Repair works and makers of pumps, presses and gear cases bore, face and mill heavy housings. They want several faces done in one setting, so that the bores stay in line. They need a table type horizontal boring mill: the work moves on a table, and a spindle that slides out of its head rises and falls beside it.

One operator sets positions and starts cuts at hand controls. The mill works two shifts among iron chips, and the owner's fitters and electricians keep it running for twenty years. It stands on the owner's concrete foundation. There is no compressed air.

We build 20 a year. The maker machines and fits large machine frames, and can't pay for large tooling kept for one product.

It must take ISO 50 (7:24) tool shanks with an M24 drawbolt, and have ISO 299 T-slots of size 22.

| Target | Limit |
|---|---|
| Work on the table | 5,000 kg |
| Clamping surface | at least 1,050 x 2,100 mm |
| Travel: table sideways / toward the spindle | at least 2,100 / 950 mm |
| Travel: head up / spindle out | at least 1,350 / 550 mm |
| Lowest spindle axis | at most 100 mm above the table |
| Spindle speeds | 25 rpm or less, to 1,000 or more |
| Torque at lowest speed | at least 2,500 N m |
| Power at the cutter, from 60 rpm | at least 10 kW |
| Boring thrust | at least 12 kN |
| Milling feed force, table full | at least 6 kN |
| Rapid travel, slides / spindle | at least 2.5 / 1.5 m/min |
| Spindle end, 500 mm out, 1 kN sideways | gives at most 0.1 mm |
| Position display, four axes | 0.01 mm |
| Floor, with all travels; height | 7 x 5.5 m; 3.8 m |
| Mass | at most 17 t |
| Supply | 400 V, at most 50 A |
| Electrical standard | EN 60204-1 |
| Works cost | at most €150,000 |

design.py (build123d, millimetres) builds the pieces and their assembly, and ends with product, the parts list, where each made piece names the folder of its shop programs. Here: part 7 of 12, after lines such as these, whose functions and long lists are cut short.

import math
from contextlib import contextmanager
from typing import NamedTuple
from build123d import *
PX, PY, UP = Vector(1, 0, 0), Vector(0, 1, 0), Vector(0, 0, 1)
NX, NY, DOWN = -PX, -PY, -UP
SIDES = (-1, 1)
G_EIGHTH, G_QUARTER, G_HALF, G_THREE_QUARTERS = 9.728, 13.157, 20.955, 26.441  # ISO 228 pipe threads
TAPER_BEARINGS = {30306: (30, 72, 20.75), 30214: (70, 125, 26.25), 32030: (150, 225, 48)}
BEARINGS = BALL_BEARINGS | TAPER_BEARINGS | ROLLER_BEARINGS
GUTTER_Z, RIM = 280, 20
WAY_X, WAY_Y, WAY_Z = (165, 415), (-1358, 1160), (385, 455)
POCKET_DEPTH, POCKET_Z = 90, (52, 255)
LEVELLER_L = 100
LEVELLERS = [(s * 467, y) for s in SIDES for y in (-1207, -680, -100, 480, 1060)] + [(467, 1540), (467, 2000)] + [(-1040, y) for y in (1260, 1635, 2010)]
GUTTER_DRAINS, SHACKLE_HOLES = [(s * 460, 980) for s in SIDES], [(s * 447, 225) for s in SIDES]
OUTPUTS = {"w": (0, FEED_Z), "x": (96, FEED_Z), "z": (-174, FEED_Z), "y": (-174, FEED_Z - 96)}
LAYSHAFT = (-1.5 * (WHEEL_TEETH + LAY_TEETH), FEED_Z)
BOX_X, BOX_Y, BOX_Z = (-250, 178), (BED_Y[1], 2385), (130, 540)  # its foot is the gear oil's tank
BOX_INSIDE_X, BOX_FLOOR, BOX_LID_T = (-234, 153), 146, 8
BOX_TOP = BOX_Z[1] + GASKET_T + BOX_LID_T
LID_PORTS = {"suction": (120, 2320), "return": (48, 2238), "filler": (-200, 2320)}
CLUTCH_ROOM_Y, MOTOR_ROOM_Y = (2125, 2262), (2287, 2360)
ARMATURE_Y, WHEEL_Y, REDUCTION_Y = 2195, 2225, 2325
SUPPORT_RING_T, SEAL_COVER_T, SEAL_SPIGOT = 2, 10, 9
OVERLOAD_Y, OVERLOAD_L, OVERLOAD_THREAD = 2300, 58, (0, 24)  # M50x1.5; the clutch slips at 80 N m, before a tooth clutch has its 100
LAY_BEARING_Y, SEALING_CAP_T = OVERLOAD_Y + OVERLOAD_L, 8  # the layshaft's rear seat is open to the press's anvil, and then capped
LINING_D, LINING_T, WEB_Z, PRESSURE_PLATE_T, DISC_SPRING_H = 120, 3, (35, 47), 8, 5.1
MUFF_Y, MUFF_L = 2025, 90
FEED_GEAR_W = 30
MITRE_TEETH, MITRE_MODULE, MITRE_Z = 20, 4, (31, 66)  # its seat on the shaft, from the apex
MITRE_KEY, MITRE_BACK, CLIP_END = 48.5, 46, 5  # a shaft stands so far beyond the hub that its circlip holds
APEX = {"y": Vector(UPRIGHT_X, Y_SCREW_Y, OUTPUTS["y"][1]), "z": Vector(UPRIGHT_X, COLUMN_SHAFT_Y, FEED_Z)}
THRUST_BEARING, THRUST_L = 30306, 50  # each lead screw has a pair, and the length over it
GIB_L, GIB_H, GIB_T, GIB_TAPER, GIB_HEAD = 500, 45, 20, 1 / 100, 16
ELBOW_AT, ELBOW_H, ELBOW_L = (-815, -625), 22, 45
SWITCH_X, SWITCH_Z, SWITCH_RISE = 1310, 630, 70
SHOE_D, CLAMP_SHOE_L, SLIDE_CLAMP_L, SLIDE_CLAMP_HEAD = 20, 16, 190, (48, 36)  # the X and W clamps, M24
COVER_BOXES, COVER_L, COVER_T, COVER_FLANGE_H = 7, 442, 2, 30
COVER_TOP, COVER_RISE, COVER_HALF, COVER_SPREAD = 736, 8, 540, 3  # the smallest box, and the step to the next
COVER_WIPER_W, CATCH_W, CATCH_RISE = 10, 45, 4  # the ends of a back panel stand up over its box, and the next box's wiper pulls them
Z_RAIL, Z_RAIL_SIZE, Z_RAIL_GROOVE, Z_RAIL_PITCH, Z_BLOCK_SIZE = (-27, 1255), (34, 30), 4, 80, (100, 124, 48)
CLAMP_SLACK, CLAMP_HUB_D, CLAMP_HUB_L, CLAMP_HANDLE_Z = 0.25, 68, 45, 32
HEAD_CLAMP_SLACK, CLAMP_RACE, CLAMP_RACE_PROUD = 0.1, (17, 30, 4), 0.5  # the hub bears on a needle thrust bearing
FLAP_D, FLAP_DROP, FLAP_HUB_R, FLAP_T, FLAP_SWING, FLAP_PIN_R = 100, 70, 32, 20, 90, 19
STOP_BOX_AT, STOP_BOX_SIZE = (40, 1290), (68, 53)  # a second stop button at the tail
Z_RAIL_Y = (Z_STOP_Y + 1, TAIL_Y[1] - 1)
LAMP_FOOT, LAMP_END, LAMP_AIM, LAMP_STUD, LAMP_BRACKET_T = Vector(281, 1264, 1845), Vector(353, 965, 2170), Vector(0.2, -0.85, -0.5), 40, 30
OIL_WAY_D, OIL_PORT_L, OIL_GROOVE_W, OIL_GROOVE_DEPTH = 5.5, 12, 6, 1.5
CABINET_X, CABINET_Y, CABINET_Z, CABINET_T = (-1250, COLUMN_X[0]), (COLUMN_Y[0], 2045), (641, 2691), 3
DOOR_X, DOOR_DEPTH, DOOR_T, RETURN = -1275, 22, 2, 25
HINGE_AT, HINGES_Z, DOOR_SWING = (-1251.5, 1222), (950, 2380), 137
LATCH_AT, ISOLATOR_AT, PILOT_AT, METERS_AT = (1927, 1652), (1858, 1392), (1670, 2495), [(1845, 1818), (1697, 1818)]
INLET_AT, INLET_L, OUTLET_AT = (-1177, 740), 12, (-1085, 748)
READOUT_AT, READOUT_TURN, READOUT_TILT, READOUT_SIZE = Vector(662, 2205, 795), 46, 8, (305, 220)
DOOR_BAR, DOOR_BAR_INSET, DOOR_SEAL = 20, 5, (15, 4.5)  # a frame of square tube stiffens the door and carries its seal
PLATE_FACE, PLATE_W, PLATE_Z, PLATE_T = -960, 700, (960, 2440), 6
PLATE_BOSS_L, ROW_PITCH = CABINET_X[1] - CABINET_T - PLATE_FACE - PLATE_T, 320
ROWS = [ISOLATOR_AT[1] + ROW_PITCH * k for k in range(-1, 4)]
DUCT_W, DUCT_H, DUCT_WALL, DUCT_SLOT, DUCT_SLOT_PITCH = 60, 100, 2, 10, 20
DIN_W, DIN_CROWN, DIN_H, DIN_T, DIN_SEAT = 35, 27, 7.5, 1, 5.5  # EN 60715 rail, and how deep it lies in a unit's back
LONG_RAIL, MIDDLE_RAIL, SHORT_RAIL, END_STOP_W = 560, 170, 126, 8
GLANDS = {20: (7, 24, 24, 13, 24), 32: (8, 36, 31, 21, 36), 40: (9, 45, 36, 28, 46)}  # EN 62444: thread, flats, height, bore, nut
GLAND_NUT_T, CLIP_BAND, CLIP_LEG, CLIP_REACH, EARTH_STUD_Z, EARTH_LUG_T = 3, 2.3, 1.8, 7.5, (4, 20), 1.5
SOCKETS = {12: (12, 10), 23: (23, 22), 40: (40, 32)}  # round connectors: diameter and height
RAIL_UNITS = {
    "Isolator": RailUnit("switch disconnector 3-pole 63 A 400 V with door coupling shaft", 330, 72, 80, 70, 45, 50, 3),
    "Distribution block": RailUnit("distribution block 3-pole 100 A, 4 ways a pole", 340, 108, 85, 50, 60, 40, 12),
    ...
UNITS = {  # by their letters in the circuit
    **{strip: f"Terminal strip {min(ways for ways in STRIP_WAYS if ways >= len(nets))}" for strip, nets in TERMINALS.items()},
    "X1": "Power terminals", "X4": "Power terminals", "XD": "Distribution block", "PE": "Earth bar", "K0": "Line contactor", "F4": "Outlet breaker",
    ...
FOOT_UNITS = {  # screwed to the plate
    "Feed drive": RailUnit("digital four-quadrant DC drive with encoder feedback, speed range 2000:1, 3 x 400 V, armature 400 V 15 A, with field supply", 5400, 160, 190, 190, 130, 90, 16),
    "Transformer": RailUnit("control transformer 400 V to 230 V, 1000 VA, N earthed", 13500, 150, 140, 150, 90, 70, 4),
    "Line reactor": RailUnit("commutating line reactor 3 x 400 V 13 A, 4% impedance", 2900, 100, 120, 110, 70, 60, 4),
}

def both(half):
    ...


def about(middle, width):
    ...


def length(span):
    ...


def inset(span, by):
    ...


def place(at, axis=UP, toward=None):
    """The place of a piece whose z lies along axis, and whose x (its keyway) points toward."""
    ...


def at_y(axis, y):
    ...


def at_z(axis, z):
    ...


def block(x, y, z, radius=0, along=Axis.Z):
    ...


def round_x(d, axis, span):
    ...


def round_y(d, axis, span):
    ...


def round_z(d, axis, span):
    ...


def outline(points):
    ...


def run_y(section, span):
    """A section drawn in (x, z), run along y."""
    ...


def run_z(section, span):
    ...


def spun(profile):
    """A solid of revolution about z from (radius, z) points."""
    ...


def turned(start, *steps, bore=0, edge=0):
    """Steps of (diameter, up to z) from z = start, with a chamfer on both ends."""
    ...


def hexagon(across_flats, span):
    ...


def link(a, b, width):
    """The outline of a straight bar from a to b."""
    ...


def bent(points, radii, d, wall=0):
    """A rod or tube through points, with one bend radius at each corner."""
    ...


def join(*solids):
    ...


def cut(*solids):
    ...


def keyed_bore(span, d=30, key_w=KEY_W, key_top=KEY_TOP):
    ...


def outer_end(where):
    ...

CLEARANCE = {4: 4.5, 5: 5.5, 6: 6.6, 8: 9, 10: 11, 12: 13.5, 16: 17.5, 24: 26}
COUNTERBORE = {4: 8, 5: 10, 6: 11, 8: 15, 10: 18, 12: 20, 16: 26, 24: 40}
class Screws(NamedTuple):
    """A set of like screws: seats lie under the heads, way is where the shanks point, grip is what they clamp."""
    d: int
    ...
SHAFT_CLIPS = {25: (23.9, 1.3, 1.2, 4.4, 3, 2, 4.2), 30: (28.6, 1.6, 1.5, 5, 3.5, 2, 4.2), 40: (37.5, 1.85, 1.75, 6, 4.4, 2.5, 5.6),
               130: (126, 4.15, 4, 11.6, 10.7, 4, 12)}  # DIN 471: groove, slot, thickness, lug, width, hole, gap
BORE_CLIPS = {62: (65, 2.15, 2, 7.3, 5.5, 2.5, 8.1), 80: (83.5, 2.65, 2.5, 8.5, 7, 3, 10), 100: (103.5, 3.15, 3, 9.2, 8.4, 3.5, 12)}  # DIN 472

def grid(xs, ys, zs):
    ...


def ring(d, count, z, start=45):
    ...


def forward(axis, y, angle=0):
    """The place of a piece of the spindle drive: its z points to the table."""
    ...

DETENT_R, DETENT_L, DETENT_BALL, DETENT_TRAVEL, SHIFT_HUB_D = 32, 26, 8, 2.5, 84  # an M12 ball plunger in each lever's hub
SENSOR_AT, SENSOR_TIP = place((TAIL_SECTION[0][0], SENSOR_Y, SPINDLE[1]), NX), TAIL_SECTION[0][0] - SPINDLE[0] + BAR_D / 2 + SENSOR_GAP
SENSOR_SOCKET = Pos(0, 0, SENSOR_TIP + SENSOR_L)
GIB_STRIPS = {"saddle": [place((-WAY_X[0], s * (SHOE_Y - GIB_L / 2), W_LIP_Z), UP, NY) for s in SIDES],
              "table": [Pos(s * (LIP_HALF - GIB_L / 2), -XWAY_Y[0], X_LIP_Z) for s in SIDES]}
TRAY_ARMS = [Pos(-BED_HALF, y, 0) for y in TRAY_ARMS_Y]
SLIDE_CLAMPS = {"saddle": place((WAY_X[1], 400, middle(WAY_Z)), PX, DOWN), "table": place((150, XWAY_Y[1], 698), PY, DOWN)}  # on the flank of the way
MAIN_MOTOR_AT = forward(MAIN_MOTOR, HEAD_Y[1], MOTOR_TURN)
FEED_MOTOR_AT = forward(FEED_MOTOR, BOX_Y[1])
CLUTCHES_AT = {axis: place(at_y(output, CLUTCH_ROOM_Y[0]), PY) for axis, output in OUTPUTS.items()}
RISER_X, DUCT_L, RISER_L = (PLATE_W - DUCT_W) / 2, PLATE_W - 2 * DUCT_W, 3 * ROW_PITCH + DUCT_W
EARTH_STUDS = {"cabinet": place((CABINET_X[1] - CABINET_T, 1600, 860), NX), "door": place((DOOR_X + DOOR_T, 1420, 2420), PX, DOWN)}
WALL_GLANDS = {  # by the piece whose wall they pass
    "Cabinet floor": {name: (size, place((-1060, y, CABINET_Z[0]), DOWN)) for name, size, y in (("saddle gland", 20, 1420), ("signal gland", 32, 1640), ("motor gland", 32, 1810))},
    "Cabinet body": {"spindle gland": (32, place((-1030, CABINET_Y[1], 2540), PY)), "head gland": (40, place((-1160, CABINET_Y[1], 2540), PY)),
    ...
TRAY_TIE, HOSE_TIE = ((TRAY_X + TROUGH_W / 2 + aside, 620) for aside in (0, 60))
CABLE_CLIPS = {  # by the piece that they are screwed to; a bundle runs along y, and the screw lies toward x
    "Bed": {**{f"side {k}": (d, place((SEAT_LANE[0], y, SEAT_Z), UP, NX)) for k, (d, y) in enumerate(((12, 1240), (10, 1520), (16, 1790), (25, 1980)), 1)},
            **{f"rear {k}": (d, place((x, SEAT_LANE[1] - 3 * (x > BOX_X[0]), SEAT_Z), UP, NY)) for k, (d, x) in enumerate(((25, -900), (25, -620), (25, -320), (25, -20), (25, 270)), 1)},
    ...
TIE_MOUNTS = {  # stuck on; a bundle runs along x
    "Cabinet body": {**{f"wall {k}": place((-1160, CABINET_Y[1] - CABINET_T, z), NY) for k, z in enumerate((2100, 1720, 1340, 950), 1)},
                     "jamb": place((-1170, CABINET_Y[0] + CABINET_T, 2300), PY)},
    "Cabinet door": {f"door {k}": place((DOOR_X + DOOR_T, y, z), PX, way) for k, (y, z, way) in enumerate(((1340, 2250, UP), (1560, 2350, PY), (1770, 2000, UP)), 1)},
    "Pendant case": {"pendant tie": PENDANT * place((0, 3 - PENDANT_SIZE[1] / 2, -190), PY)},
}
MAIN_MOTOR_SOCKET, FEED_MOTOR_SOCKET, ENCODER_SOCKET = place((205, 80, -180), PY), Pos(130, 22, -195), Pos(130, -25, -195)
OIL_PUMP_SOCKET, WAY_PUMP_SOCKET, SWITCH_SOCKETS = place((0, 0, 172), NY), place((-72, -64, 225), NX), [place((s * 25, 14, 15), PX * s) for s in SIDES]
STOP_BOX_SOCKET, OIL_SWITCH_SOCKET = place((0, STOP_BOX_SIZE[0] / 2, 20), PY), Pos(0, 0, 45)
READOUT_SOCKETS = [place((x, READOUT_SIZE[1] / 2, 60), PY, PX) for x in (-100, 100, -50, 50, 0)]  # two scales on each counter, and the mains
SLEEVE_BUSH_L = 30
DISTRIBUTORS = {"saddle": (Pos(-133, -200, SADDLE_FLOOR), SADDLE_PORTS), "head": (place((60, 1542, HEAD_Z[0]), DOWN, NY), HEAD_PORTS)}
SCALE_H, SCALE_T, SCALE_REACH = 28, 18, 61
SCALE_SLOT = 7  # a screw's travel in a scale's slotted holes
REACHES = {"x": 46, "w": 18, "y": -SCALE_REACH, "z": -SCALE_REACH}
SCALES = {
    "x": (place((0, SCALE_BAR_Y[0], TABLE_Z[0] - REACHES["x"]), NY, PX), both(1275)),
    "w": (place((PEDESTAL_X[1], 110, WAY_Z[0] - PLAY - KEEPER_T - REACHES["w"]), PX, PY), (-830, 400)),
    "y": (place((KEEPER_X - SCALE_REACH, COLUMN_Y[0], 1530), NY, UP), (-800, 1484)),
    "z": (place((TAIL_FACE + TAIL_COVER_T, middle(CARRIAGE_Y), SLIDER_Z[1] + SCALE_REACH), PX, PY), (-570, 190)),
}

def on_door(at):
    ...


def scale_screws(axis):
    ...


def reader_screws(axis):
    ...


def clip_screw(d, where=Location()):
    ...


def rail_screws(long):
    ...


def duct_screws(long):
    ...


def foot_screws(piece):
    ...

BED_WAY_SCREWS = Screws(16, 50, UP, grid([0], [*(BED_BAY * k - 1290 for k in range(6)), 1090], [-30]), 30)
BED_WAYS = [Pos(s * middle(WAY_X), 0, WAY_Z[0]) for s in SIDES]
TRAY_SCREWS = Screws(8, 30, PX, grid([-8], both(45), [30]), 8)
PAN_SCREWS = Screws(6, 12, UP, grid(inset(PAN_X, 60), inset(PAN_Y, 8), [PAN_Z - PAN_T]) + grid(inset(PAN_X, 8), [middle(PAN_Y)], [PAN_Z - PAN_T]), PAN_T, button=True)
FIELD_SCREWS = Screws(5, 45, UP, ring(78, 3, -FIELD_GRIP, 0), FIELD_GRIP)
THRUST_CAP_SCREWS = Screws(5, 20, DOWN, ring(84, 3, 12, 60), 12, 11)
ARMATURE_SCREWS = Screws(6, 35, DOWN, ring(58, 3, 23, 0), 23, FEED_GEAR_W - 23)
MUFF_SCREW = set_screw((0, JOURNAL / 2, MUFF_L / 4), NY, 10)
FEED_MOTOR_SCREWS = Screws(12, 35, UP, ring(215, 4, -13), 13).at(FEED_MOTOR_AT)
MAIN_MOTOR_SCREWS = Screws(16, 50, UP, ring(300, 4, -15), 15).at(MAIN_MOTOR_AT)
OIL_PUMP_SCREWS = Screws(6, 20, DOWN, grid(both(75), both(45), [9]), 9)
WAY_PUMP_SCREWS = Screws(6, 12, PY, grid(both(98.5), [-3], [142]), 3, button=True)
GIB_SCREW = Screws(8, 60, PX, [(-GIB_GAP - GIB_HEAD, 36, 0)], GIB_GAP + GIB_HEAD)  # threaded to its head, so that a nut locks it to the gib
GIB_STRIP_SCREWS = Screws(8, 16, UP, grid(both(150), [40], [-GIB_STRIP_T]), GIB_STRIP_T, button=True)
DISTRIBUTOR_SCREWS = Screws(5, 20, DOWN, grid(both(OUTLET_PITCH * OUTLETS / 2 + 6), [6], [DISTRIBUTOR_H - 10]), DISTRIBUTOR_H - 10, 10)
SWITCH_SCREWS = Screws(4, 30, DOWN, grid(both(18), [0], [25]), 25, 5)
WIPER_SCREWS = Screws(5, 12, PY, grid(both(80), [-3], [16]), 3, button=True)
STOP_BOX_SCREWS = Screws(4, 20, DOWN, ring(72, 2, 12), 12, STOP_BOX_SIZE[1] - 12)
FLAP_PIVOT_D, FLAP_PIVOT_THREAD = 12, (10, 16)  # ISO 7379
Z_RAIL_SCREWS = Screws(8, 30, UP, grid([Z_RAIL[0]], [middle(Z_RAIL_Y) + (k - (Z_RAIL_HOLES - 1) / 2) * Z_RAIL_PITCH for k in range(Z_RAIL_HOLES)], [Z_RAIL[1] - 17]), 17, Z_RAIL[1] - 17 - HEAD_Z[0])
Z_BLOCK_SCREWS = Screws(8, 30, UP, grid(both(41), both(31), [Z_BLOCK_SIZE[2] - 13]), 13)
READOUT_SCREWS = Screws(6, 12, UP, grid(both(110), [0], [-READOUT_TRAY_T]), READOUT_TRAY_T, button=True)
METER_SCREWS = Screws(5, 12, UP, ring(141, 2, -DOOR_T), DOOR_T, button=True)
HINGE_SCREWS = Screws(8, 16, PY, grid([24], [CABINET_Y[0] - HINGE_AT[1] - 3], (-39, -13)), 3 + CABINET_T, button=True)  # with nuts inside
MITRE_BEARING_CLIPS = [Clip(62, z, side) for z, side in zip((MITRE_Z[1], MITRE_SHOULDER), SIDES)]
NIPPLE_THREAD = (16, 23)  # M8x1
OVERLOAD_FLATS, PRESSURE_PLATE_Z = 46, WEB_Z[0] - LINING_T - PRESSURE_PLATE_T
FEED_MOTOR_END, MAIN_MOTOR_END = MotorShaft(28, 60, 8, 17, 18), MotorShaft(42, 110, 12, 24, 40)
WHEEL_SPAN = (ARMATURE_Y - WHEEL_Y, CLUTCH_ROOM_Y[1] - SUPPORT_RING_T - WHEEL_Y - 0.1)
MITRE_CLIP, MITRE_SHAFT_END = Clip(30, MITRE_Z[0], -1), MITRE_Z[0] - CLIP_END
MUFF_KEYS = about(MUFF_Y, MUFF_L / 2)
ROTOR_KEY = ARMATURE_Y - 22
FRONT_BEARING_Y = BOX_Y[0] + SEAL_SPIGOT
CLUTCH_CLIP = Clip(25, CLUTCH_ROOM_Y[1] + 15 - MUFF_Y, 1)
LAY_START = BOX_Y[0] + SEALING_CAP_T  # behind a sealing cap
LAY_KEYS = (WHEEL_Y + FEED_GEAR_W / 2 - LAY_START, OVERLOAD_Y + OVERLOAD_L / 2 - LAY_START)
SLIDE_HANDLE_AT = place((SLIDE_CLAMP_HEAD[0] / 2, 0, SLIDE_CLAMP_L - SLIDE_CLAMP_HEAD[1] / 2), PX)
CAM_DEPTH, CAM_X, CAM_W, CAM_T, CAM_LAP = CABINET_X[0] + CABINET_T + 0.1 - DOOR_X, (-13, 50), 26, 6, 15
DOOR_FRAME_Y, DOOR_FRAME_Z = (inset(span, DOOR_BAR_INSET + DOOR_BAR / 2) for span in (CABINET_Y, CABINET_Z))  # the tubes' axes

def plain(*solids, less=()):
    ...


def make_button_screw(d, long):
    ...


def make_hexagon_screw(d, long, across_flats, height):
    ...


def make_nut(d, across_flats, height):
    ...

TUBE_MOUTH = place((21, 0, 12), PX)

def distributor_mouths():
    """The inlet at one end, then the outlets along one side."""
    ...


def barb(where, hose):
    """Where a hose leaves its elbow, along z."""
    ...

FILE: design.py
def make_clamp_race():
    bore, outside, width = CLAMP_RACE
    return plain(turned(-CLAMP_RACE_PROUD, (outside, width - CLAMP_RACE_PROUD), bore=bore))


SUCTION_HEAD = 16


def make_suction_pipe():
    end = BOX_FLOOR + 15 - BOX_TOP
    return plain(turned(end, (18, end + 60), (12, -12), (G_HALF, 0)), hexagon(27, (0, SUCTION_HEAD)), less=[turned(end, (9, 3), (G_QUARTER, SUCTION_HEAD))])


def make_filler_breather():
    return plain(turned(-12, (G_HALF, 0), (26, 8), (36, 26), edge=1.5))


def socket(size, where=Location()):
    d, high = SOCKETS[size]
    return where * turned(-1, (d + 4, 2), (d, high)).cut(turned(3, (d - 2, high), bore=d - 5)).solid()


LID_SOCKET_H = 6


def make_clutch_socket():
    return plain(turned(-9, (20, 0), edge=1), hexagon(24, (0, LID_SOCKET_H)), socket(12, Pos(0, 0, LID_SOCKET_H)))


def make_cable_gland(size):
    long, flats, high, bore, _ = GLANDS[size]
    return plain(turned(-long, (size, 0), (flats - 1, high), edge=1), hexagon(flats, (0, high / 4)), hexagon(flats, (high / 3, high * 2 / 3)), less=[round_z(bore, (0, 0), (-long, high))])


def make_gland_nut(size):
    return make_nut(size, GLANDS[size][4], GLAND_NUT_T)


def make_cable_clip(d):
    """With its captive screw."""
    axis, screw = (0, d / 2 + CLIP_BAND), clip_screw(d)
    return plain(round_y(d + 2 * CLIP_BAND, axis, both(6)), block((0, d / 2 + CLIP_REACH + 6), both(6), (0, CLIP_LEG)), Pos(screw.seats[0]) * make_button_screw(screw.d, screw.long),
                 less=[round_y(d, axis, both(6))])


TIE_MOUNT_H = 6


def make_tie_mount():
    return plain(block(both(14), both(14), (0, 2), 2), block(both(7), both(4), (0, TIE_MOUNT_H)), less=[block(both(3), both(4), (2, TIE_MOUNT_H - 1.5))])


def make_earth_stud():
    return plain(turned(0, (16, EARTH_STUD_Z[0]), (8, EARTH_STUD_Z[1])))


def make_din_rail(long):
    span = about(0, long)
    return plain(block(span, about(0, DIN_CROWN), (0, DIN_H)), block(span, about(0, DIN_W), (DIN_H - DIN_T, DIN_H)),
                 less=[block(span, about(0, DIN_CROWN - 2 * DIN_T), (DIN_T, DIN_H)), *rail_screws(long).holes()])


def make_wiring_duct(long):
    """The upright ones have their fingers broken out where the others meet them."""
    span, half, count = about(0, long), DUCT_W / 2, int(long / DUCT_SLOT_PITCH)
    slots = [block(about(DUCT_SLOT_PITCH * (k - (count - 1) / 2), DUCT_SLOT), both(half), (12, DUCT_H)) for k in range(count)]
    mouths = [block(about(z + ROW_PITCH / 2 - ROWS[2], DUCT_W - 8), (0, half), (12, DUCT_H)) for z in ROWS[:-1] if long == RISER_L]
    return plain(block(span, both(half), (0, DUCT_H - 8)), block(span, both(half - 1.2), (0, DUCT_H - 1.5)),
                 less=[block(span, both(half - DUCT_WALL - 0.5), (DUCT_WALL, DUCT_H)), *slots, *mouths, *duct_screws(long).holes()])


def make_duct_cover(long):
    span, half = about(0, long), DUCT_W / 2
    return plain(block(span, both(half), (DUCT_H - 8, DUCT_H)), less=[block(span, both(half - 1.2), (0, DUCT_H - 1.5))])

def terminal_at(piece, pole, side):
    """Where a wire enters a unit, at its top (side 1) or its foot."""
    size = (RAIL_UNITS | FOOT_UNITS)[piece]
    return Vector(size.wide * ((pole + 0.5) / size.poles - 0.5), side * size.high / 2, DIN_SEAT + round(0.55 * size.shoulder))


def make_switchgear(piece):
    size = (RAIL_UNITS | FOOT_UNITS)[piece]
    x, top = about(0, size.wide), DIN_SEAT + size.shoulder
    with BuildPart() as case:
        join(block(x, about(0, size.high), (0, top)), block(x, about(0, size.nose), (0, DIN_SEAT + size.deep)))
        if piece in FOOT_UNITS:
            join(block(inset(x, -16), about(0, size.high), (0, foot_screws(piece).grip)))
            cut(*foot_screws(piece).holes())
        else:
            cut(block(x, about(0, DIN_W - 3), (0, DIN_SEAT)), block(x, about(0, DIN_W + 0.2), (DIN_SEAT - DIN_T - 0.2, DIN_SEAT)))
        if piece.endswith("breaker"):
            join(block(inset(x, 3), (0, 8), (top, DIN_SEAT + size.deep + 7)))
        if piece == "Isolator":
            cut(round_z(ISOLATOR_SHAFT_D + 0.1, (0, 0), (top - 20, DIN_SEAT + size.deep)))
        if size.poles:  # a mouth and a screw's well at each terminal
            d = min(9, size.wide / size.poles - 1.4)
            mouths = [terminal_at(piece, pole, side) for pole in range(size.poles) for side in SIDES]
            cut(*(round_y(d, (at.X, at.Z), about(at.Y, 4)) for at in mouths), *(round_z(d, (at.X, at.Y - math.copysign(1 + d / 2, at.Y)), (top - 4, top)) for at in mouths))
    return case.part


ISOLATOR_SHAFT_D, COUPLING_Z, COUPLING_W = 10, (-45, -33), 5


def make_isolator_shaft():
    """Its blade lies in the slot of the door's handle; z = 0 is the door's face."""
    foot, blade = DOOR_X - PLATE_FACE + DIN_H + RAIL_UNITS["Isolator"].shoulder - 20, [z - 4 for z in COUPLING_Z]
    return plain(turned(foot, (ISOLATOR_SHAFT_D, blade[0] - 5), (16, blade[0])), block(both(7), about(0, COUPLING_W), blade))


def make_door_seal():
    width, thick = DOOR_SEAL
    z = (DOOR_T + DOOR_BAR, DOOR_T + DOOR_BAR + thick)
    return plain(block(inset(DOOR_FRAME_Y, -width / 2), inset(DOOR_FRAME_Z, -width / 2), z), less=[block(inset(DOOR_FRAME_Y, width / 2), inset(DOOR_FRAME_Z, width / 2), z)])


# The 6206 bearings are sealed and greased for life; the other ball bearings run in gear oil.
LOCK_NUTS = {30: (1.5, 45, 12), 35: (1.5, 52, 12), 50: (1.5, 70, 14), 70: (2, 92, 18), 150: (2, 195, 26), 180: (3, 230, 27)}  # pitch, outside, width


def raceway(size):
    """Where the rings part, as radii at z = 0 and at the full width. A taper bearing's outer ring has its back on z = 0."""
    bore, outside, _ = BEARINGS[size]
    return [(bore + share * (outside - bore)) / 2 for share in ((0.6, 0.9) if size in TAPER_BEARINGS else (0.32, 0.32))]


def rolling_elements(size, play=0):
    """Balls in their groove, or rollers between their ribs, as a band of the outer ring; they hold the rings together endwise."""
    width, (r, _) = BEARINGS[size][2], raceway(size)
    return [turned(0.3 * width + play, (2 * r + 1, 0.7 * width - play), bore=2 * (r + play) - 3)] * (size not in TAPER_BEARINGS)


def make_outer_ring(size):
    (_, outside, width), (small, large) = BEARINGS[size], raceway(size)
    share = 0.8 if size in TAPER_BEARINGS else 1
    return plain(spun([(small + 0.02, 0), (outside / 2, 0), (outside / 2, share * width), (small + share * (large - small) + 0.02, share * width)]), *rolling_elements(size, 0.02))


def make_inner_ring(size):
    (bore, _, width), (small, large) = BEARINGS[size], raceway(size)
    share = 0.05 if size in TAPER_BEARINGS else 0
    return plain(spun([(bore / 2, share * width), (small + share * (large - small), share * width), (large, width), (bore / 2, width)]), less=rolling_elements(size))


def make_levelling_screw():
    """With its lock nut."""
    return plain(make_hexagon_screw(24, LEVELLER_L, 36, 15), Pos(0, 0, POCKET_Z[0] - LEVELLER_L) * hexagon(36, (0, 21.5)))


def make_lock_nut(d):
    _, outside, width = LOCK_NUTS[d]
    return plain(turned(0, (outside, width), bore=d, edge=1), less=[Rot(0, 0, 90 * k) * block((outside / 2 - 3, outside), both(3), (0, width)) for k in range(4)])


def make_sealing_cap(d):
    """Its rubber jacket is larger than the bore, as in ISO 6194."""
    return plain(turned(0, (d + 0.25, SEALING_CAP_T), edge=0.5), less=[round_z(d - 5, (0, 0), (2, SEALING_CAP_T))])


def make_wheel_bush():
    return plain(turned(0, (34, 30), bore=30))


def z_rail_section(play=0):
    """The rollers run on the slopes of its waist."""
    half, high = Z_RAIL_SIZE[0] / 2 + play, Z_RAIL_SIZE[1] + play
    side = [(half, 0), (half, 9), (half - 5, 14), (half - 5, 17), (half, 22), (half, high - 5), (half - 5, high)]
    return outline([*side, *((-x, z) for x, z in side[::-1])])


def make_carriage_rail():
    return plain(Pos(at_y(Z_RAIL, 0)) * run_y(z_rail_section(), Z_RAIL_Y), less=Z_RAIL_SCREWS.taps())


def make_carriage_block():
    wide, long, high = Z_BLOCK_SIZE
    return plain(block(both(33), about(0, long), (6.5, high - 1)), block(about(0, wide), both(40), (high - Z_BLOCK_SCREWS.grip, high)),
                 less=[run_y(z_rail_section(0.02), about(0, long)), *Z_BLOCK_SCREWS.holes()])


def make_sleeve_bush():
    return plain(turned(0, (60, SLEEVE_BUSH_L), bore=50), less=[round_y(OIL_WAY_D, (0, SLEEVE_BUSH_L / 2), (-30, 0)), round_z(52, (0, 0), about(SLEEVE_BUSH_L / 2, 4))])


def make_track_roller_tyre():
    return plain(turned(-15, (110, 15), bore=62.04, edge=1.5))


def make_track_roller_hub():
    return plain(turned(-16, (72, -15.02), (62, 15.02), (72, 16), bore=45))


def motor_case(flange, spigot, body, box, fins, screws, shaft_d, *sockets):
    """An IEC B5 motor behind z = 0. flange, spigot, body: diameter and length; box: the terminal box."""
    d, long = body
    ribs = [Rot(0, 0, 180 * k / fins) * block(both(d / 2 - 2), both(2), (-0.75 * long, -0.15 * long)) for k in range(fins)]
    with BuildPart() as case:
        join(turned(-long, (d, -0.75 * long), (0.82 * d if fins else d - 6, -flange[1]), (flange[0], 0), spigot))
        fillet(case.edges().sort_by(Axis.Z)[0], d / 12)
        join(box, *ribs, *sockets)
        cut(round_z(shaft_d + 0.1, (0, 0), (-60, spigot[1])), round_z(shaft_d + 10.1, (0, 0), (-60.05, -39.95)), *screws.holes())
    return case.part


def motor_shaft(end):
    return plain(turned(-60, (end.d + 10, -40), (end.d, end.long), edge=1), block((0, end.key_top), about(0, end.key_w), (8, end.long - 2), end.key_w / 2 - 0.01, Axis.X))


def make_main_motor_case():
    return motor_case((350, 15), (250, 5), (314, 640), block((120, 255), both(80), (-260, -100), 12, Axis.X), 14, MAIN_MOTOR_SCREWS.at(MAIN_MOTOR_AT.inverse()), 42,
                      socket(40, MAIN_MOTOR_SOCKET))


def make_main_motor_shaft():
    return motor_shaft(MAIN_MOTOR_END)


def make_feed_motor_case():
    return motor_case((250, 13), (180, 4), (196, 435), block((80, 155), both(55), (-305, -195), 8, Axis.X), 0, FEED_MOTOR_SCREWS.at(FEED_MOTOR_AT.inverse()), 28,
                      socket(23, FEED_MOTOR_SOCKET), socket(12, ENCODER_SOCKET))


def make_feed_motor_shaft():
    return motor_shaft(FEED_MOTOR_END)


CLUTCH_D, FIELD_L, CLUTCH_L = 88, 30, ARMATURE_Y - CLUTCH_ROOM_Y[0]
ARMATURE_TAPS = ARMATURE_SCREWS.at(Pos(0, 0, WHEEL_Y - CLUTCH_ROOM_Y[0]))


def make_clutch_field():
    return plain(turned(0, (CLUTCH_D, FIELD_L), bore=44), less=FIELD_SCREWS.taps())


def make_clutch_rotor():
    return plain(turned(0, (40, FIELD_L + 0.1), (CLUTCH_D, CLUTCH_L - 0.1)), less=keyed_bore((0, CLUTCH_L)))


def make_clutch_armature():
    return plain(turned(CLUTCH_L, (CLUTCH_D, WHEEL_Y - CLUTCH_ROOM_Y[0]), bore=45), less=ARMATURE_TAPS.taps())


OIL_PORTS, PUMP_PORT_L = [(x, -105, 135) for x in both(22)], 16


def make_oil_pump():
    axis = (0, 85)
    return plain(block(both(90), both(60), (0, OIL_PUMP_SCREWS.grip), 6), block(both(40), both(55), (0, 40)), block(both(38), (0, 76), (140, 188), 6),
                 place(at_y(axis, 0), PY) * turned(-75, (110, -60), (134, 100), (138, 150), edge=6), block(both(42), (-135, -75), (40, OIL_PORTS[0][2]), 10, Axis.Y),
                 socket(12, OIL_PUMP_SOCKET), less=[*OIL_PUMP_SCREWS.holes(), *(round_z(G_QUARTER, (x, y), (z - PUMP_PORT_L, z)) for x, y, z in OIL_PORTS)])


WAY_PUMP_OUTLETS = [Pos(x, -20, 165) for x in (25, 60)]


def make_way_oil_pump():
    return plain(block(both(107.5), (-3, 0), (125, 160)), block(both(85), (-125, -2), (0, 150), 12), round_z(85, (-30, -64), (150, 250)), round_z(45, (50, -80), (150, 172)),
                 *(outlet * hexagon(14, (-15, 0)) for outlet in WAY_PUMP_OUTLETS), socket(12, WAY_PUMP_SOCKET), less=WAY_PUMP_SCREWS.holes())


def make_bed_wiper():
    return plain(block(about(0, length(WAY_X)), (-WIPER_SCREWS.grip, 0), (0, 25)), less=WIPER_SCREWS.holes())


def make_cover_wiper():
    return plain(block((0, COVER_WIPER_W), both(COVER_HALF - 6), (COVER_T - COVER_RISE + 0.3, 0)))


def make_scale(axis):
    """One round hole fixes it; the others are slots, in which it is free to grow."""
    screws = scale_screws(axis)
    with BuildPart() as case:
        join(block(SCALES[axis][1], about(0, SCALE_H), (0, SCALE_T)))
        cut(*screws.only(-1).holes())
        for width, depth in ((CLEARANCE[screws.d], -screws.grip), (COUNTERBORE[screws.d], screws.sunk)):
            with BuildSketch(*map(Pos, screws.seats[:-1])):
                SlotCenterToCenter(SCALE_SLOT, width)
            extrude(amount=depth, mode=Mode.SUBTRACT)
    return case.part


def make_reading_head():
    return plain(block(both(30), (-31, -SCALE_H / 2 - 0.5), (2, SCALE_T)), less=reader_screws("y").taps())


def make_limit_switch():
    return plain(block(both(25), (-15, 40), (0, 30), 4), round_y(20, (0, 15), (40, 53)), *(socket(12, where) for where in SWITCH_SOCKETS),
                 less=[round_y(10.1, (0, 15), (30, 53)), *SWITCH_SCREWS.holes()])


def make_limit_switch_plunger():
    return plain(round_y(10, (0, 15), (35, SWITCH_RISE - 6)), round_z(12, (0, SWITCH_RISE - 6), (12, 18)))


def make_detent_body():
    return plain(turned(-DETENT_L, (12, 0), edge=0.9), less=[round_z(DETENT_BALL + 0.1, (0, 0), (-16, 0)), hexagon(6, (-DETENT_L, 4 - DETENT_L))])


def make_detent_ball():
    return plain(Pos(0, 0, DETENT_TRAVEL - DETENT_BALL / 2) * Solid.make_sphere(DETENT_BALL / 2))


def make_lever_handle():
    return plain(turned(-18, (12, 85)), Pos(0, 0, 95) * Solid.make_sphere(16))


ANCHOR_THREAD, ANCHOR_H = (-48, 15), 60


def make_chain_anchor():
    return plain(round_z(24, (0, 0), ANCHOR_THREAD), block(both(18), both(18), (ANCHOR_THREAD[1], ANCHOR_H), 4))


def make_sight_glass():
    return plain(round_z(G_HALF, (0, 0), (-12, 0)), hexagon(41, (0, 14)), less=[round_z(30, (0, 0), (12, 14))])


def make_lamp():
    end = LAMP_END - LAMP_FOOT
    return plain(turned(-LAMP_STUD, (10, 0), (20, 22)), bent([(0, 0, 20), (0, 0, 240), end - LAMP_AIM * 125, end], (170, 80), 13),
                 place(end, LAMP_AIM.normalized()) * spun([(0, -2), (12, -2), (30, 25), (33, 52), (29, 52), (27, 44), (0, 44)]))


def make_eye_bolt():
    return plain(turned(-27, (16, 0), (35, 12)), place((0, 0, 30.5), PY) * Solid.make_torus(24.5, 7) & block(both(40), both(40), (2, 70)))


KNUCKLE_D, KNUCKLE_L = 16, 50


def hinge_leaf(x, z):
    """The leaf lies on the cabinet's side, and a web ties it to its knuckle."""
    face = CABINET_Y[0] - HINGE_AT[1]
    return block(x, (face - 3, face), z), run_z(link((0, 0), (x[0] * 1.2, face - 2.5), 3), z)


def make_hinge_pin_half():
    return plain(turned(-KNUCKLE_L, (KNUCKLE_D, 0), (9, KNUCKLE_L - 3), (12, KNUCKLE_L)), *hinge_leaf((7, 36), (-KNUCKLE_L, -2)), less=HINGE_SCREWS.holes())


def make_hinge_socket_half():
    return plain(turned(0, (KNUCKLE_D, KNUCKLE_L)), *hinge_leaf((-3, -19), (8, KNUCKLE_L)), less=[turned(0, (9.1, KNUCKLE_L - 3.2), (12.2, KNUCKLE_L))])


BARREL_L = 14  # the M22 barrel of every panel device


def panel_device(*front, depth=45, bore=0):
    return turned(-depth, (20, -BARREL_L), (22, 0), *front, bore=bore, edge=1)


BEZEL_H, CONTACTS_Z, BUTTON_TRAVEL = 11, (-52, -24), 4


def button_barrel(*front):
    return plain(panel_device(*front, (29.5, BEZEL_H), depth=-CONTACTS_Z[1]), block(both(5), both(9.5), CONTACTS_Z), less=[round_z(22.7, (0, 0), (1, BEZEL_H))])


def make_button_barrel():
    return button_barrel()


def make_stop_barrel():
    return button_barrel((60, 1))


def make_push_button():
    return plain(turned(1 + BUTTON_TRAVEL, (22.5, BEZEL_H), edge=0.8))


def make_stop_box():
    wide, high = STOP_BOX_SIZE
    return plain(block(about(0, wide), about(0, wide), (0, high), 6), turned(high, (29.5, high + BEZEL_H)), socket(12, STOP_BOX_SOCKET),
                 less=[round_z(22.7, (0, 0), (high + 1, high + BEZEL_H)), *STOP_BOX_SCREWS.holes()])


def make_oil_pressure_switch():
    return plain(turned(-10, (G_QUARTER, 0), (22, OIL_SWITCH_SOCKET.position.Z)), hexagon(24, (0, 14)), socket(12, OIL_SWITCH_SOCKET))


def make_spindle_sensor():
    """Its lock nut stands on z = 0."""
    return plain(round_z(12, (0, 0), (SENSOR_TIP, SENSOR_SOCKET.position.Z)), hexagon(17, (0, 4)), socket(12, SENSOR_SOCKET))


def make_shoulder_screw():
    d, long = FLAP_PIVOT_THREAD
    return plain(turned(-long, (d, 0), (FLAP_PIVOT_D, FLAP_T), (18, FLAP_T + 9), edge=0.8), less=[hexagon(6, (FLAP_T + 4, FLAP_T + 9))])


def make_stop_button():
    return plain(turned(1 + BUTTON_TRAVEL, (22.5, 20), (40, 33), edge=2))


def rotary_barrel(d):
    return plain(panel_device((d, 6), depth=-CONTACTS_Z[0]), less=[round_z(6.1, (0, 0), (-BARREL_L, 6))])


def rotary_knob(d):
    return plain(turned(-BARREL_L, (6, 6.2), (d, 26), edge=1), less=[block((4, d / 2), both(0.6), (25.4, 26))])


def make_selector_barrel():
    return rotary_barrel(40)


def make_selector_knob():
    return rotary_knob(30)


def make_potentiometer():
    return rotary_barrel(34)


def make_potentiometer_knob():
    return rotary_knob(24)


def make_pilot_lamp():
    return plain(panel_device((36, 8), (28, 22)))


def make_isolator_plate():
    return plain(panel_device((66, 14), depth=BARREL_L + 2, bore=16.1))


def make_isolator_handle():
    return plain(round_z(16, (0, 0), (COUPLING_Z[0], 15)), block((-55, 25), both(8.5), (14.1, 42), 6), less=[block(both(8), about(0, COUPLING_W + 0.2), COUPLING_Z)])


def make_panel_meter():
    return plain(block(both(60), both(60), (0, 25), 5), round_z(78, (0, 0), (-40, 0)), less=[block(both(54), (-54, 25), (23, 25)), *METER_SCREWS.taps()])


def make_cable_inlet():
    return plain(turned(-INLET_L, (32, 0), (56, 8), (44, 30), edge=1) - round_z(38, (0, 0), (8, 30)), *(round_z(6, at[:2], (0, 27)) for at in ring(20, 4, 0)))


def make_cable_elbow():
    return plain(panel_device((30, 5), (26, ELBOW_H + 14), depth=BARREL_L + 2), place((0, 0, ELBOW_H), PX) * turned(0, (22, 25), (27, ELBOW_L)),
                 less=[round_z(17, (0, 0), (-20, ELBOW_H + 9)), round_x(16.5, (0, ELBOW_H), (0, ELBOW_L))])


def make_service_outlet():
    return plain(panel_device((30, 2), depth=20), block(both(55), both(36), (1, 42), 8), round_z(48, (0, 0), (42, 52)))


def make_latch_housing():
    return plain(panel_device((34, 10), depth=CAM_DEPTH - 0.1, bore=14.1))


CAM_SCREW = Screws(6, 12, UP, [(0, 0, -CAM_DEPTH - CAM_T)], 0, button=True)


def make_latch_handle():
    return plain(block(both(4), both(4), (-CAM_DEPTH - CAM_T, 0)), turned(-CAM_DEPTH, (14, 10.1), (24, 45), edge=0.5), block((-105, 8), both(9), (33, 45), 5), less=CAM_SCREW.taps())


READOUTS_H = (195, 115)


DISPLAY_X, DISPLAY_Z = (-115, -5), (20, 140)


def readout(height, keys, sockets, *less):
    width, depth = READOUT_SIZE
    return plain(block(about(0, width), about(0, depth), (0, height), 5, Axis.Y), *(block(about(x, 16), about(y, 6), about(z, 16)) for x, y, z in keys),
                 *(where * block(both(8.5), both(4.2), (0, 6), 2) for where in sockets), less=less)


def make_readout():
    front = -READOUT_SIZE[1] / 2
    inlet = block(both(12.5), both(8.5), (-17, 0)).cut(*(block(about(x, 2), about(y, 4), (-17, -2)) for x, y in ((-7, -2), (0, 2), (7, -2))))  # IEC 60320 C14
    lower = readout(READOUTS_H[0], grid((-135, 25, 60, 85, 110), [front], (35, 65, 95, 125)), READOUT_SOCKETS[:2], *READOUT_SCREWS.taps(), READOUT_SOCKETS[4] * inlet)
    upper = readout(READOUTS_H[1], grid((75, 110), [front], (40, 75)), READOUT_SOCKETS[2:4], block((-130, 40), about(front, 4), (25, 90)), block(both(READOUT_SIZE[0]), about(front, 20), (0, 4)))
    return plain(lower, block(DISPLAY_X, (front - 2, front), DISPLAY_Z), Pos(0, 0, READOUTS_H[0]) * upper)


# ---------------------------------------------------------------- building up: every copy, in the order of assembly

COPIES, CARRIED_BY, JOINS, STEPS = {}, {}, [], [[]]
MITRES, CLUTCHES, WHEELS, END_KEYS, STOP_PARTS, LIMITS, CONTROLS, COVER_PARTS = {}, {}, {}, {}, {}, {}, {}, {}  # copies that the joints and couples name
FITTED, MOUTHS, HOLDS = {}, {}, {}  # for the harnesses: the copy and place of each unit and each oil fitting, and what holds a bundle
HERE = Location()


def xyz(vector):
    return [round(c, 4) + 0 for c in Vector(vector)]


def along(where, local):
    return (where * Pos(local)).position - where.position


def add_copy(piece, on, where=HERE, joined=None):
    """on is a body, or the copy that carries this one; joined says how it is fixed to that copy."""
    COPIES.setdefault(piece, []).append(where)
    name = f"{piece}-{len(COPIES[piece])}"
    CARRIED_BY[name] = on
    if joined:
        JOINS.append([name, on, joined])
    return name


def put(copies, *moves):
    """One step; the moves lead from the copies' place outward."""
    if len(moves) == 1:
        STEPS[-1].append({"put": copies, "from": xyz(moves[0].normalized()), "travel": round(moves[0].length)})
    else:
        STEPS[-1].append({"put": copies} | ({"path": [xyz(move) for move in moves]} if moves else {}))


def fit(piece, on, where=HERE, *moves, joined=None):
    """Puts one copy, or one at each of a list of places."""
    copies = [add_copy(piece, on, spot, joined) for spot in (where if isinstance(where, list) else [where])]
    put(copies, *moves)
    return copies if isinstance(where, list) else copies[0]


@contextmanager
def aside(name, *moves):
    """What is fitted inside is built aside, and then put as one."""
    STEPS.append([])
    yield
    steps = STEPS.pop()
    STEPS[-1].append({"group": name, "steps": steps})
    put(["@" + name], *moves)


def fasten(screws, on, *further):
    """Screws in what turns, and those that reach into an oil room, are set with sealing thread locker."""
    name = f"{'Set' if screws.headless else 'Button' if screws.button else 'Cap'} screw M{screws.d}x{screws.long}"
    return fit(name, on, [place(seat, -screws.way) for seat in screws.seats], screws.way * -(screws.long + screws.sunk - min(0, screws.grip) + 2), *further)


def fit_bearing(size, housing, journal, where, *moves):
    put([add_copy(f"Bearing {size} {ring} ring", on, where, "press") for ring, on in (("outer", housing), ("inner", journal))], *moves)


def fit_keys(on, where, *heights, further=()):
    return fit("Parallel key", on, [where * Pos(0, 0, z) for z in heights], along(where, PX * 12), *further, joined="press")


def fit_clip(clip, on, where, travel=CLIP_END + 2, *further):
    kind, sizes = ("Shaft", SHAFT_CLIPS) if clip.d in SHAFT_CLIPS else ("Bore", BORE_CLIPS)
    seat = where * Pos(0, 0, clip.z + min(0, clip.side) * sizes[clip.d][2])
    return fit(f"{kind} circlip {clip.d}", on, seat, along(where, UP * (travel * clip.side)), *further, joined="snap")


def fit_dowels(dowels, tight_in, *further):
    places = [place(Vector(seat) - dowels.way * (dowels.long / 2), dowels.way) for seat in dowels.seats]
    fit(f"Dowel {dowels.d}x{dowels.long}", tight_in, places, dowels.way * -(dowels.thick + dowels.long / 2 + 2), *further, joined="press")


def fit_seal_cover(on, where, travel):
    """Like every flange and plate on an oil room that has no gasket, it is bedded on sealant."""
    with aside(f"seal cover {len(COPIES.get('Seal cover', [])) + 1}", along(where, DOWN * travel)):
        fit("Shaft seal 30", fit("Seal cover", on, where), where * Pos(0, 0, -SEAL_COVER_T), along(where, DOWN * 20), joined="press")


def fit_gib(on, where):
    with aside(f"gib {len(COPIES.get('Gib screw', [])) + 1}", along(where, NX * (GIB_L + 60))):
        fit("Taper gib", on, where)
        seat, out = where * place(GIB_SCREW.seats[0], NX), along(where, NX * (GIB_SCREW.long + 2))
        fit("Gib screw", on, seat, out)
        fit("Nut M8", on, seat * place(DOWN * GIB_HEAD, DOWN), -out)


def fit_gib_strips(body):
    fit("Gib strip", body, GIB_STRIPS[body], DOWN * 100)
    fasten(GIB_STRIP_SCREWS.at(*GIB_STRIPS[body]), body)


def fit_inner_thrust(housing, screw, where, *moves):
    fit_bearing(THRUST_BEARING, housing, screw, where * Pos(0, 0, -BEARINGS[THRUST_BEARING][2]), *moves)


def fit_thrust_seal(housing, where, z, *moves):
    fit("Shaft seal 50", housing, where * Pos(0, 0, z) * Rot(180, 0, 0), *moves, joined="press")


def fit_outer_thrust(housing, screw, where):
    out, end = along(where, DOWN * 60), outer_end(where)
    fit_bearing(THRUST_BEARING, housing, screw, end * Pos(0, 0, -BEARINGS[THRUST_BEARING][2]), out)
    fit("Lock nut M30", screw, end, out)
    fit("Thrust cap", housing, end, out)
    fasten(THRUST_CAP_SCREWS.at(end), housing)
    fit("Grease nipple", housing, end * Pos(0, 0, NIPPLE_THREAD[1]), out / 6)


def fit_scale(axis, on, slide, *further):
    where = SCALES[axis][0]
    out = along(where, UP * 50)
    FITTED[f"{axis} head"] = add_copy("Reading head", slide, where), where
    put([add_copy(f"{axis.upper()} scale", on, where), FITTED[f"{axis} head"][0]], out, *further)
    fasten(scale_screws(axis).at(where), on, out, *further)
    fit(f"{slide.title()} reader bracket" if REACHES[axis] > 0 else "Reader bracket", slide, where, out, *further)
    fasten(reader_screws(axis).at(where), slide)


def fit_switch(name, on, where):
    LIMITS[name] = [add_copy("Limit switch", on, where), add_copy("Limit switch plunger", f"{name} plunger", where)]
    put(LIMITS[name], along(where, UP * 50))
    fasten(SWITCH_SCREWS.at(where), on)


def fit_limit_switches(axis, on, places):
    for end, where in zip(("low", "high"), places):
        fit_switch(f"{axis} {end}", on, where)


def fit_hose_elbow(name, hose, on, where):
    MOUTHS[name] = fit(f"Hose elbow {hose}", on, where, along(where, UP * 20)), barb(where, hose)


def fit_way_oil(body):
    where, ports = DISTRIBUTORS[body]
    for name, (port, _) in ports.items():
        MOUTHS[f"{body} {name}"] = fit("Tube elbow", body, port, along(port, UP * 10)), port * TUBE_MOUTH
    distributor = fit("Oil distributor", body, where, along(where, UP * 300))
    for k, mouth in enumerate(distributor_mouths()):
        MOUTHS[f"{body} outlet {k}" if k else f"{body} inlet"] = distributor, where * mouth
    fasten(DISTRIBUTOR_SCREWS.at(where), body)


def fit_slide_clamp(body):
    where = SLIDE_CLAMPS[body]
    out, screw_at = along(where, UP * 200), where * Pos(0, 0, CLAMP_SHOE_L + CLAMP_SLACK)
    fit("Clamp shoe", body, where, out)
    screw = fit("Slide clamp screw", f"{body} clamp", screw_at, out)
    fit("Clamp handle", screw, screw_at * SLIDE_HANDLE_AT, DOWN * 20, out)


def fit_in_panel(piece, on, places, sheet):
    out = along(places[0], UP * 60)
    fit(piece, on, places, out)
    fit("Panel nut", on, [where * Pos(0, 0, -sheet - 5) for where in places], -out)


def fit_control(name, fixed, moving, on, where, sheet):
    out = along(where, UP * 70)
    CONTROLS[name] = (add_copy(fixed, on, where), add_copy(moving, name, where), where)
    put(list(CONTROLS[name][:2]), out)
    fit("Panel nut", on, where * Pos(0, 0, -sheet - 5), -out)


def hold(name, how, copy, where, way):
    HOLDS[name] = {how: copy, "at": xyz(where.position), "along": xyz(along(where, way))}


def fit_glands(piece, opening):
    for name, (size, where) in WALL_GLANDS[piece].items():
        out = along(where, UP * 15)
        hold(name, "by", fit(f"Cable gland M{size}", f"{piece}-1", where, out), where * Pos(0, 0, (GLANDS[size][2] - GLANDS[size][0]) / 2), UP)
        fit(f"Gland nut M{size}", f"{piece}-1", where * Pos(0, 0, -CABINET_T - GLAND_NUT_T), along(where, DOWN * (RETURN + 10)), *[opening] * (out.dot(opening) < 1))


def fit_cable_clips(piece, *only):
    for name in only or CABLE_CLIPS[piece]:
        d, where = CABLE_CLIPS[piece][name]
        hold(name, "by", fit(f"Cable clip {d}", f"{piece}-1", where, along(where, UP * 15)), where * Pos(0, 0, d / 2 + CLIP_BAND), PY)


def fit_tie_mounts(piece, bundle=8):
    for name, where in TIE_MOUNTS[piece].items():
        hold(name, "tie", fit("Tie mount", f"{piece}-1", where, along(where, UP * 100), joined="glue"), where * Pos(0, 0, TIE_MOUNT_H + bundle / 2), PX)


def fit_earth_stud(name, on):
    where = EARTH_STUDS[name]
    FITTED[f"{name} earth"] = fit("Earth stud", on, where, along(where, UP * 30), joined="weld"), where
    fit("Nut M8", on, where * Pos(0, 0, EARTH_STUD_Z[0] + EARTH_LUG_T), along(where, UP * 30))

def fit_rail(on, where, long, first, letters):
    """The units are slid on and packed between two end stops."""
    x = first - RAIL_UNITS[UNITS[letters[:2]]].wide / 2 - END_STOP_W
    with aside(f"rail of {letters}", along(where, UP * 200)):
        rail = fit(f"DIN rail {long}", on, where)
        for letter in (None, *letters.split(), None):
            piece = UNITS.get(letter, "End stop")
            seat = where * Pos(x + RAIL_UNITS[piece].wide / 2, 0, DIN_H - DIN_SEAT)
            FITTED[letter] = add_copy(piece, rail, seat, None if letter else "clamp"), seat
            shaft_copy = [add_copy("Isolator shaft", "isolator shaft", on_door(ISOLATOR_AT))] if piece == "Isolator" else []
            put([FITTED[letter][0], *shaft_copy], along(where, PX * (long / 2 - x + 5)))
            x += RAIL_UNITS[piece].wide
    fasten(rail_screws(long).at(where), on)


def build_bed():
    with aside("bed"):
        fit("Bed", "frame")
        fit("Bed way", "frame", BED_WAYS, UP * 200)
        fasten(BED_WAY_SCREWS.at(*BED_WAYS), "frame")
        fit("Seat pan", "frame", HERE, DOWN * 50)
        fasten(PAN_SCREWS, "frame")
        fit("Drain plug", "frame", [Pos(*at, GUTTER_Z) for at in GUTTER_DRAINS], UP * 200)
    for side in SIDES:
        levellers = [at for at in LEVELLERS if at[0] * side > 0]
        fit("Levelling screw", "frame", [Pos(*at, LEVELLER_L) for at in levellers], UP * 80, PX * (100 * side))
    with aside("cable tray", NX * 100):
        trough = fit("Cable trough", "frame")
        for where, side in zip(TRAY_ARMS, SIDES):
            arm = fit("Tray arm", trough, where, PY * (50 * side), joined="weld")
            fit("Tray foot", arm, where, PX * 50, joined="weld")
    fasten(TRAY_SCREWS.at(*TRAY_ARMS), "frame")
    for axis, apex in APEX.items():
        where = place(apex, PY)
        fit_clip(MITRE_BEARING_CLIPS[1], "Bed-1", where, -40, UP * 300)
        with aside(f"{axis} drive shaft", PY * 700):
            drive = fit(f"{axis.upper()} drive shaft", f"{axis} drive", where)
            END_KEYS[f"{axis} drive"] = fit_keys(drive, where, MUFF_KEYS[0] - apex.Y)
        fit_bearing(6206, "Bed-1", drive, where * Pos(0, 0, MITRE_Z[1]), NY * 58, UP * 300)
        fit_clip(MITRE_BEARING_CLIPS[0], "Bed-1", where, 45, UP * 300)
        fit_keys(drive, where, MITRE_KEY, further=(NY * 10, UP * 300))
        MITRES[f"{axis} drive"] = fit("Mitre gear", drive, where, NY * 42, UP * 300, joined="press")
        fit_clip(MITRE_CLIP, drive, where, 10, UP * 300)


OUTPUT_BODIES = {"y": "y drive", "z": "z drive", "x": "bed shaft", "w": "w screw"}


def on_axis(axis, y, toward=UP):
    return place(at_y(axis, y), PY, toward)


def on_lid(port, toward=PX, above=0):
    return place(at_z(LID_PORTS[port], BOX_TOP + above), UP, toward)


def build_clutch(k, axis):
    box, output, clutch, clutch_shaft = "Feed box-1", OUTPUTS[axis], CLUTCHES_AT[axis], f"Clutch shaft-{k}"
    fit_bearing(6205, box, clutch_shaft, on_axis(output, CLUTCH_ROOM_Y[1]), NY * 200)
    fit("Support ring", clutch_shaft, on_axis(output, CLUTCH_ROOM_Y[1] - SUPPORT_RING_T), NY * 200)
    with aside(f"{axis} clutch", *([NX * 10] if axis == "w" else []), UP * 320):
        wheel = WHEELS[axis] = fit("Clutch wheel", f"{axis} wheel", on_axis(output, WHEEL_Y))
        fit("Wheel bush", wheel, on_axis(output, ARMATURE_Y), NY * 40, joined="press")
        fit("Wheel bush", wheel, on_axis(output, WHEEL_Y + WHEEL_SPAN[1] - 30), PY * 40, joined="press")
        CLUTCHES[axis] = [add_copy("Clutch field", "frame", clutch), add_copy("Clutch rotor", clutch_shaft, clutch, "press")]
        put([*CLUTCHES[axis], add_copy("Clutch armature", wheel, clutch)], NY * 40)
        fasten(ARMATURE_SCREWS.at(on_axis(output, WHEEL_Y)), wheel)
    with aside(f"{axis} clutch shaft", NY * 200):
        fit("Clutch shaft", f"{axis} clutch shaft", on_axis(output, MUFF_Y))
        fit_bearing(6206, box, clutch_shaft, on_axis(output, FRONT_BEARING_Y), PY * 200)
        fit_keys(clutch_shaft, on_axis(output, 0), ROTOR_KEY)
    fit_clip(CLUTCH_CLIP, clutch_shaft, on_axis(output, MUFF_Y), 20, UP * 300)
    fit_seal_cover("frame", on_axis(output, BOX_Y[0]), 100)
    fasten(FIELD_SCREWS.at(clutch), "frame")
    fit_keys(clutch_shaft, on_axis(output, 0), MUFF_KEYS[1])
    fit("Muff coupling", clutch_shaft, on_axis(output, MUFF_Y), NY * 60, joined="press")
    fasten(MUFF_SCREW.at(on_axis(output, MUFF_Y)), clutch_shaft)


def build_layshaft():
    box, lay, hub_at = "Feed box-1", "Layshaft-1", on_axis(LAYSHAFT, OVERLOAD_Y, PX)
    spring_at = hub_at * Pos(0, 0, PRESSURE_PLATE_Z) * Rot(180, 0, 0)
    fit_bearing(6206, box, lay, on_axis(LAYSHAFT, LAY_BEARING_Y), NY * 400)
    with aside("overload clutch", UP * 300):
        hub = fit("Overload hub", lay, hub_at, joined="press")
        for piece, z in (("Friction lining", WEB_Z[1]), ("Reduction wheel", 0), ("Friction lining", WEB_Z[0] - LINING_T), ("Pressure plate", PRESSURE_PLATE_Z)):
            fit(piece, hub, hub_at * Pos(0, 0, z), NY * 70)
        fit("Disc spring", hub, spring_at, NY * 40)
        fit("Lock nut M50", hub, spring_at * Pos(0, 0, DISC_SPRING_H), NY * 40)
    fit("Layshaft spacer", lay, on_axis(LAYSHAFT, WHEEL_Y + FEED_GEAR_W, PX), NY * 250)
    fit("Layshaft pinion", lay, on_axis(LAYSHAFT, WHEEL_Y, PX), NY * 35, UP * 250, joined="press")
    with aside("layshaft", NY * 400):
        fit_keys(fit("Layshaft", "layshaft", on_axis(LAYSHAFT, LAY_START, PX)), on_axis(LAYSHAFT, LAY_START, PX), *LAY_KEYS)
    fit_bearing(6206, box, lay, on_axis(LAYSHAFT, LAY_START), NY * 160)
    fit("Sealing cap 62", box, on_axis(LAYSHAFT, BOX_Y[0]), NY * 160, joined="press")
    fit("Sealing cap 62", box, forward(LAYSHAFT, BOX_Y[1]), PY * 30, joined="press")
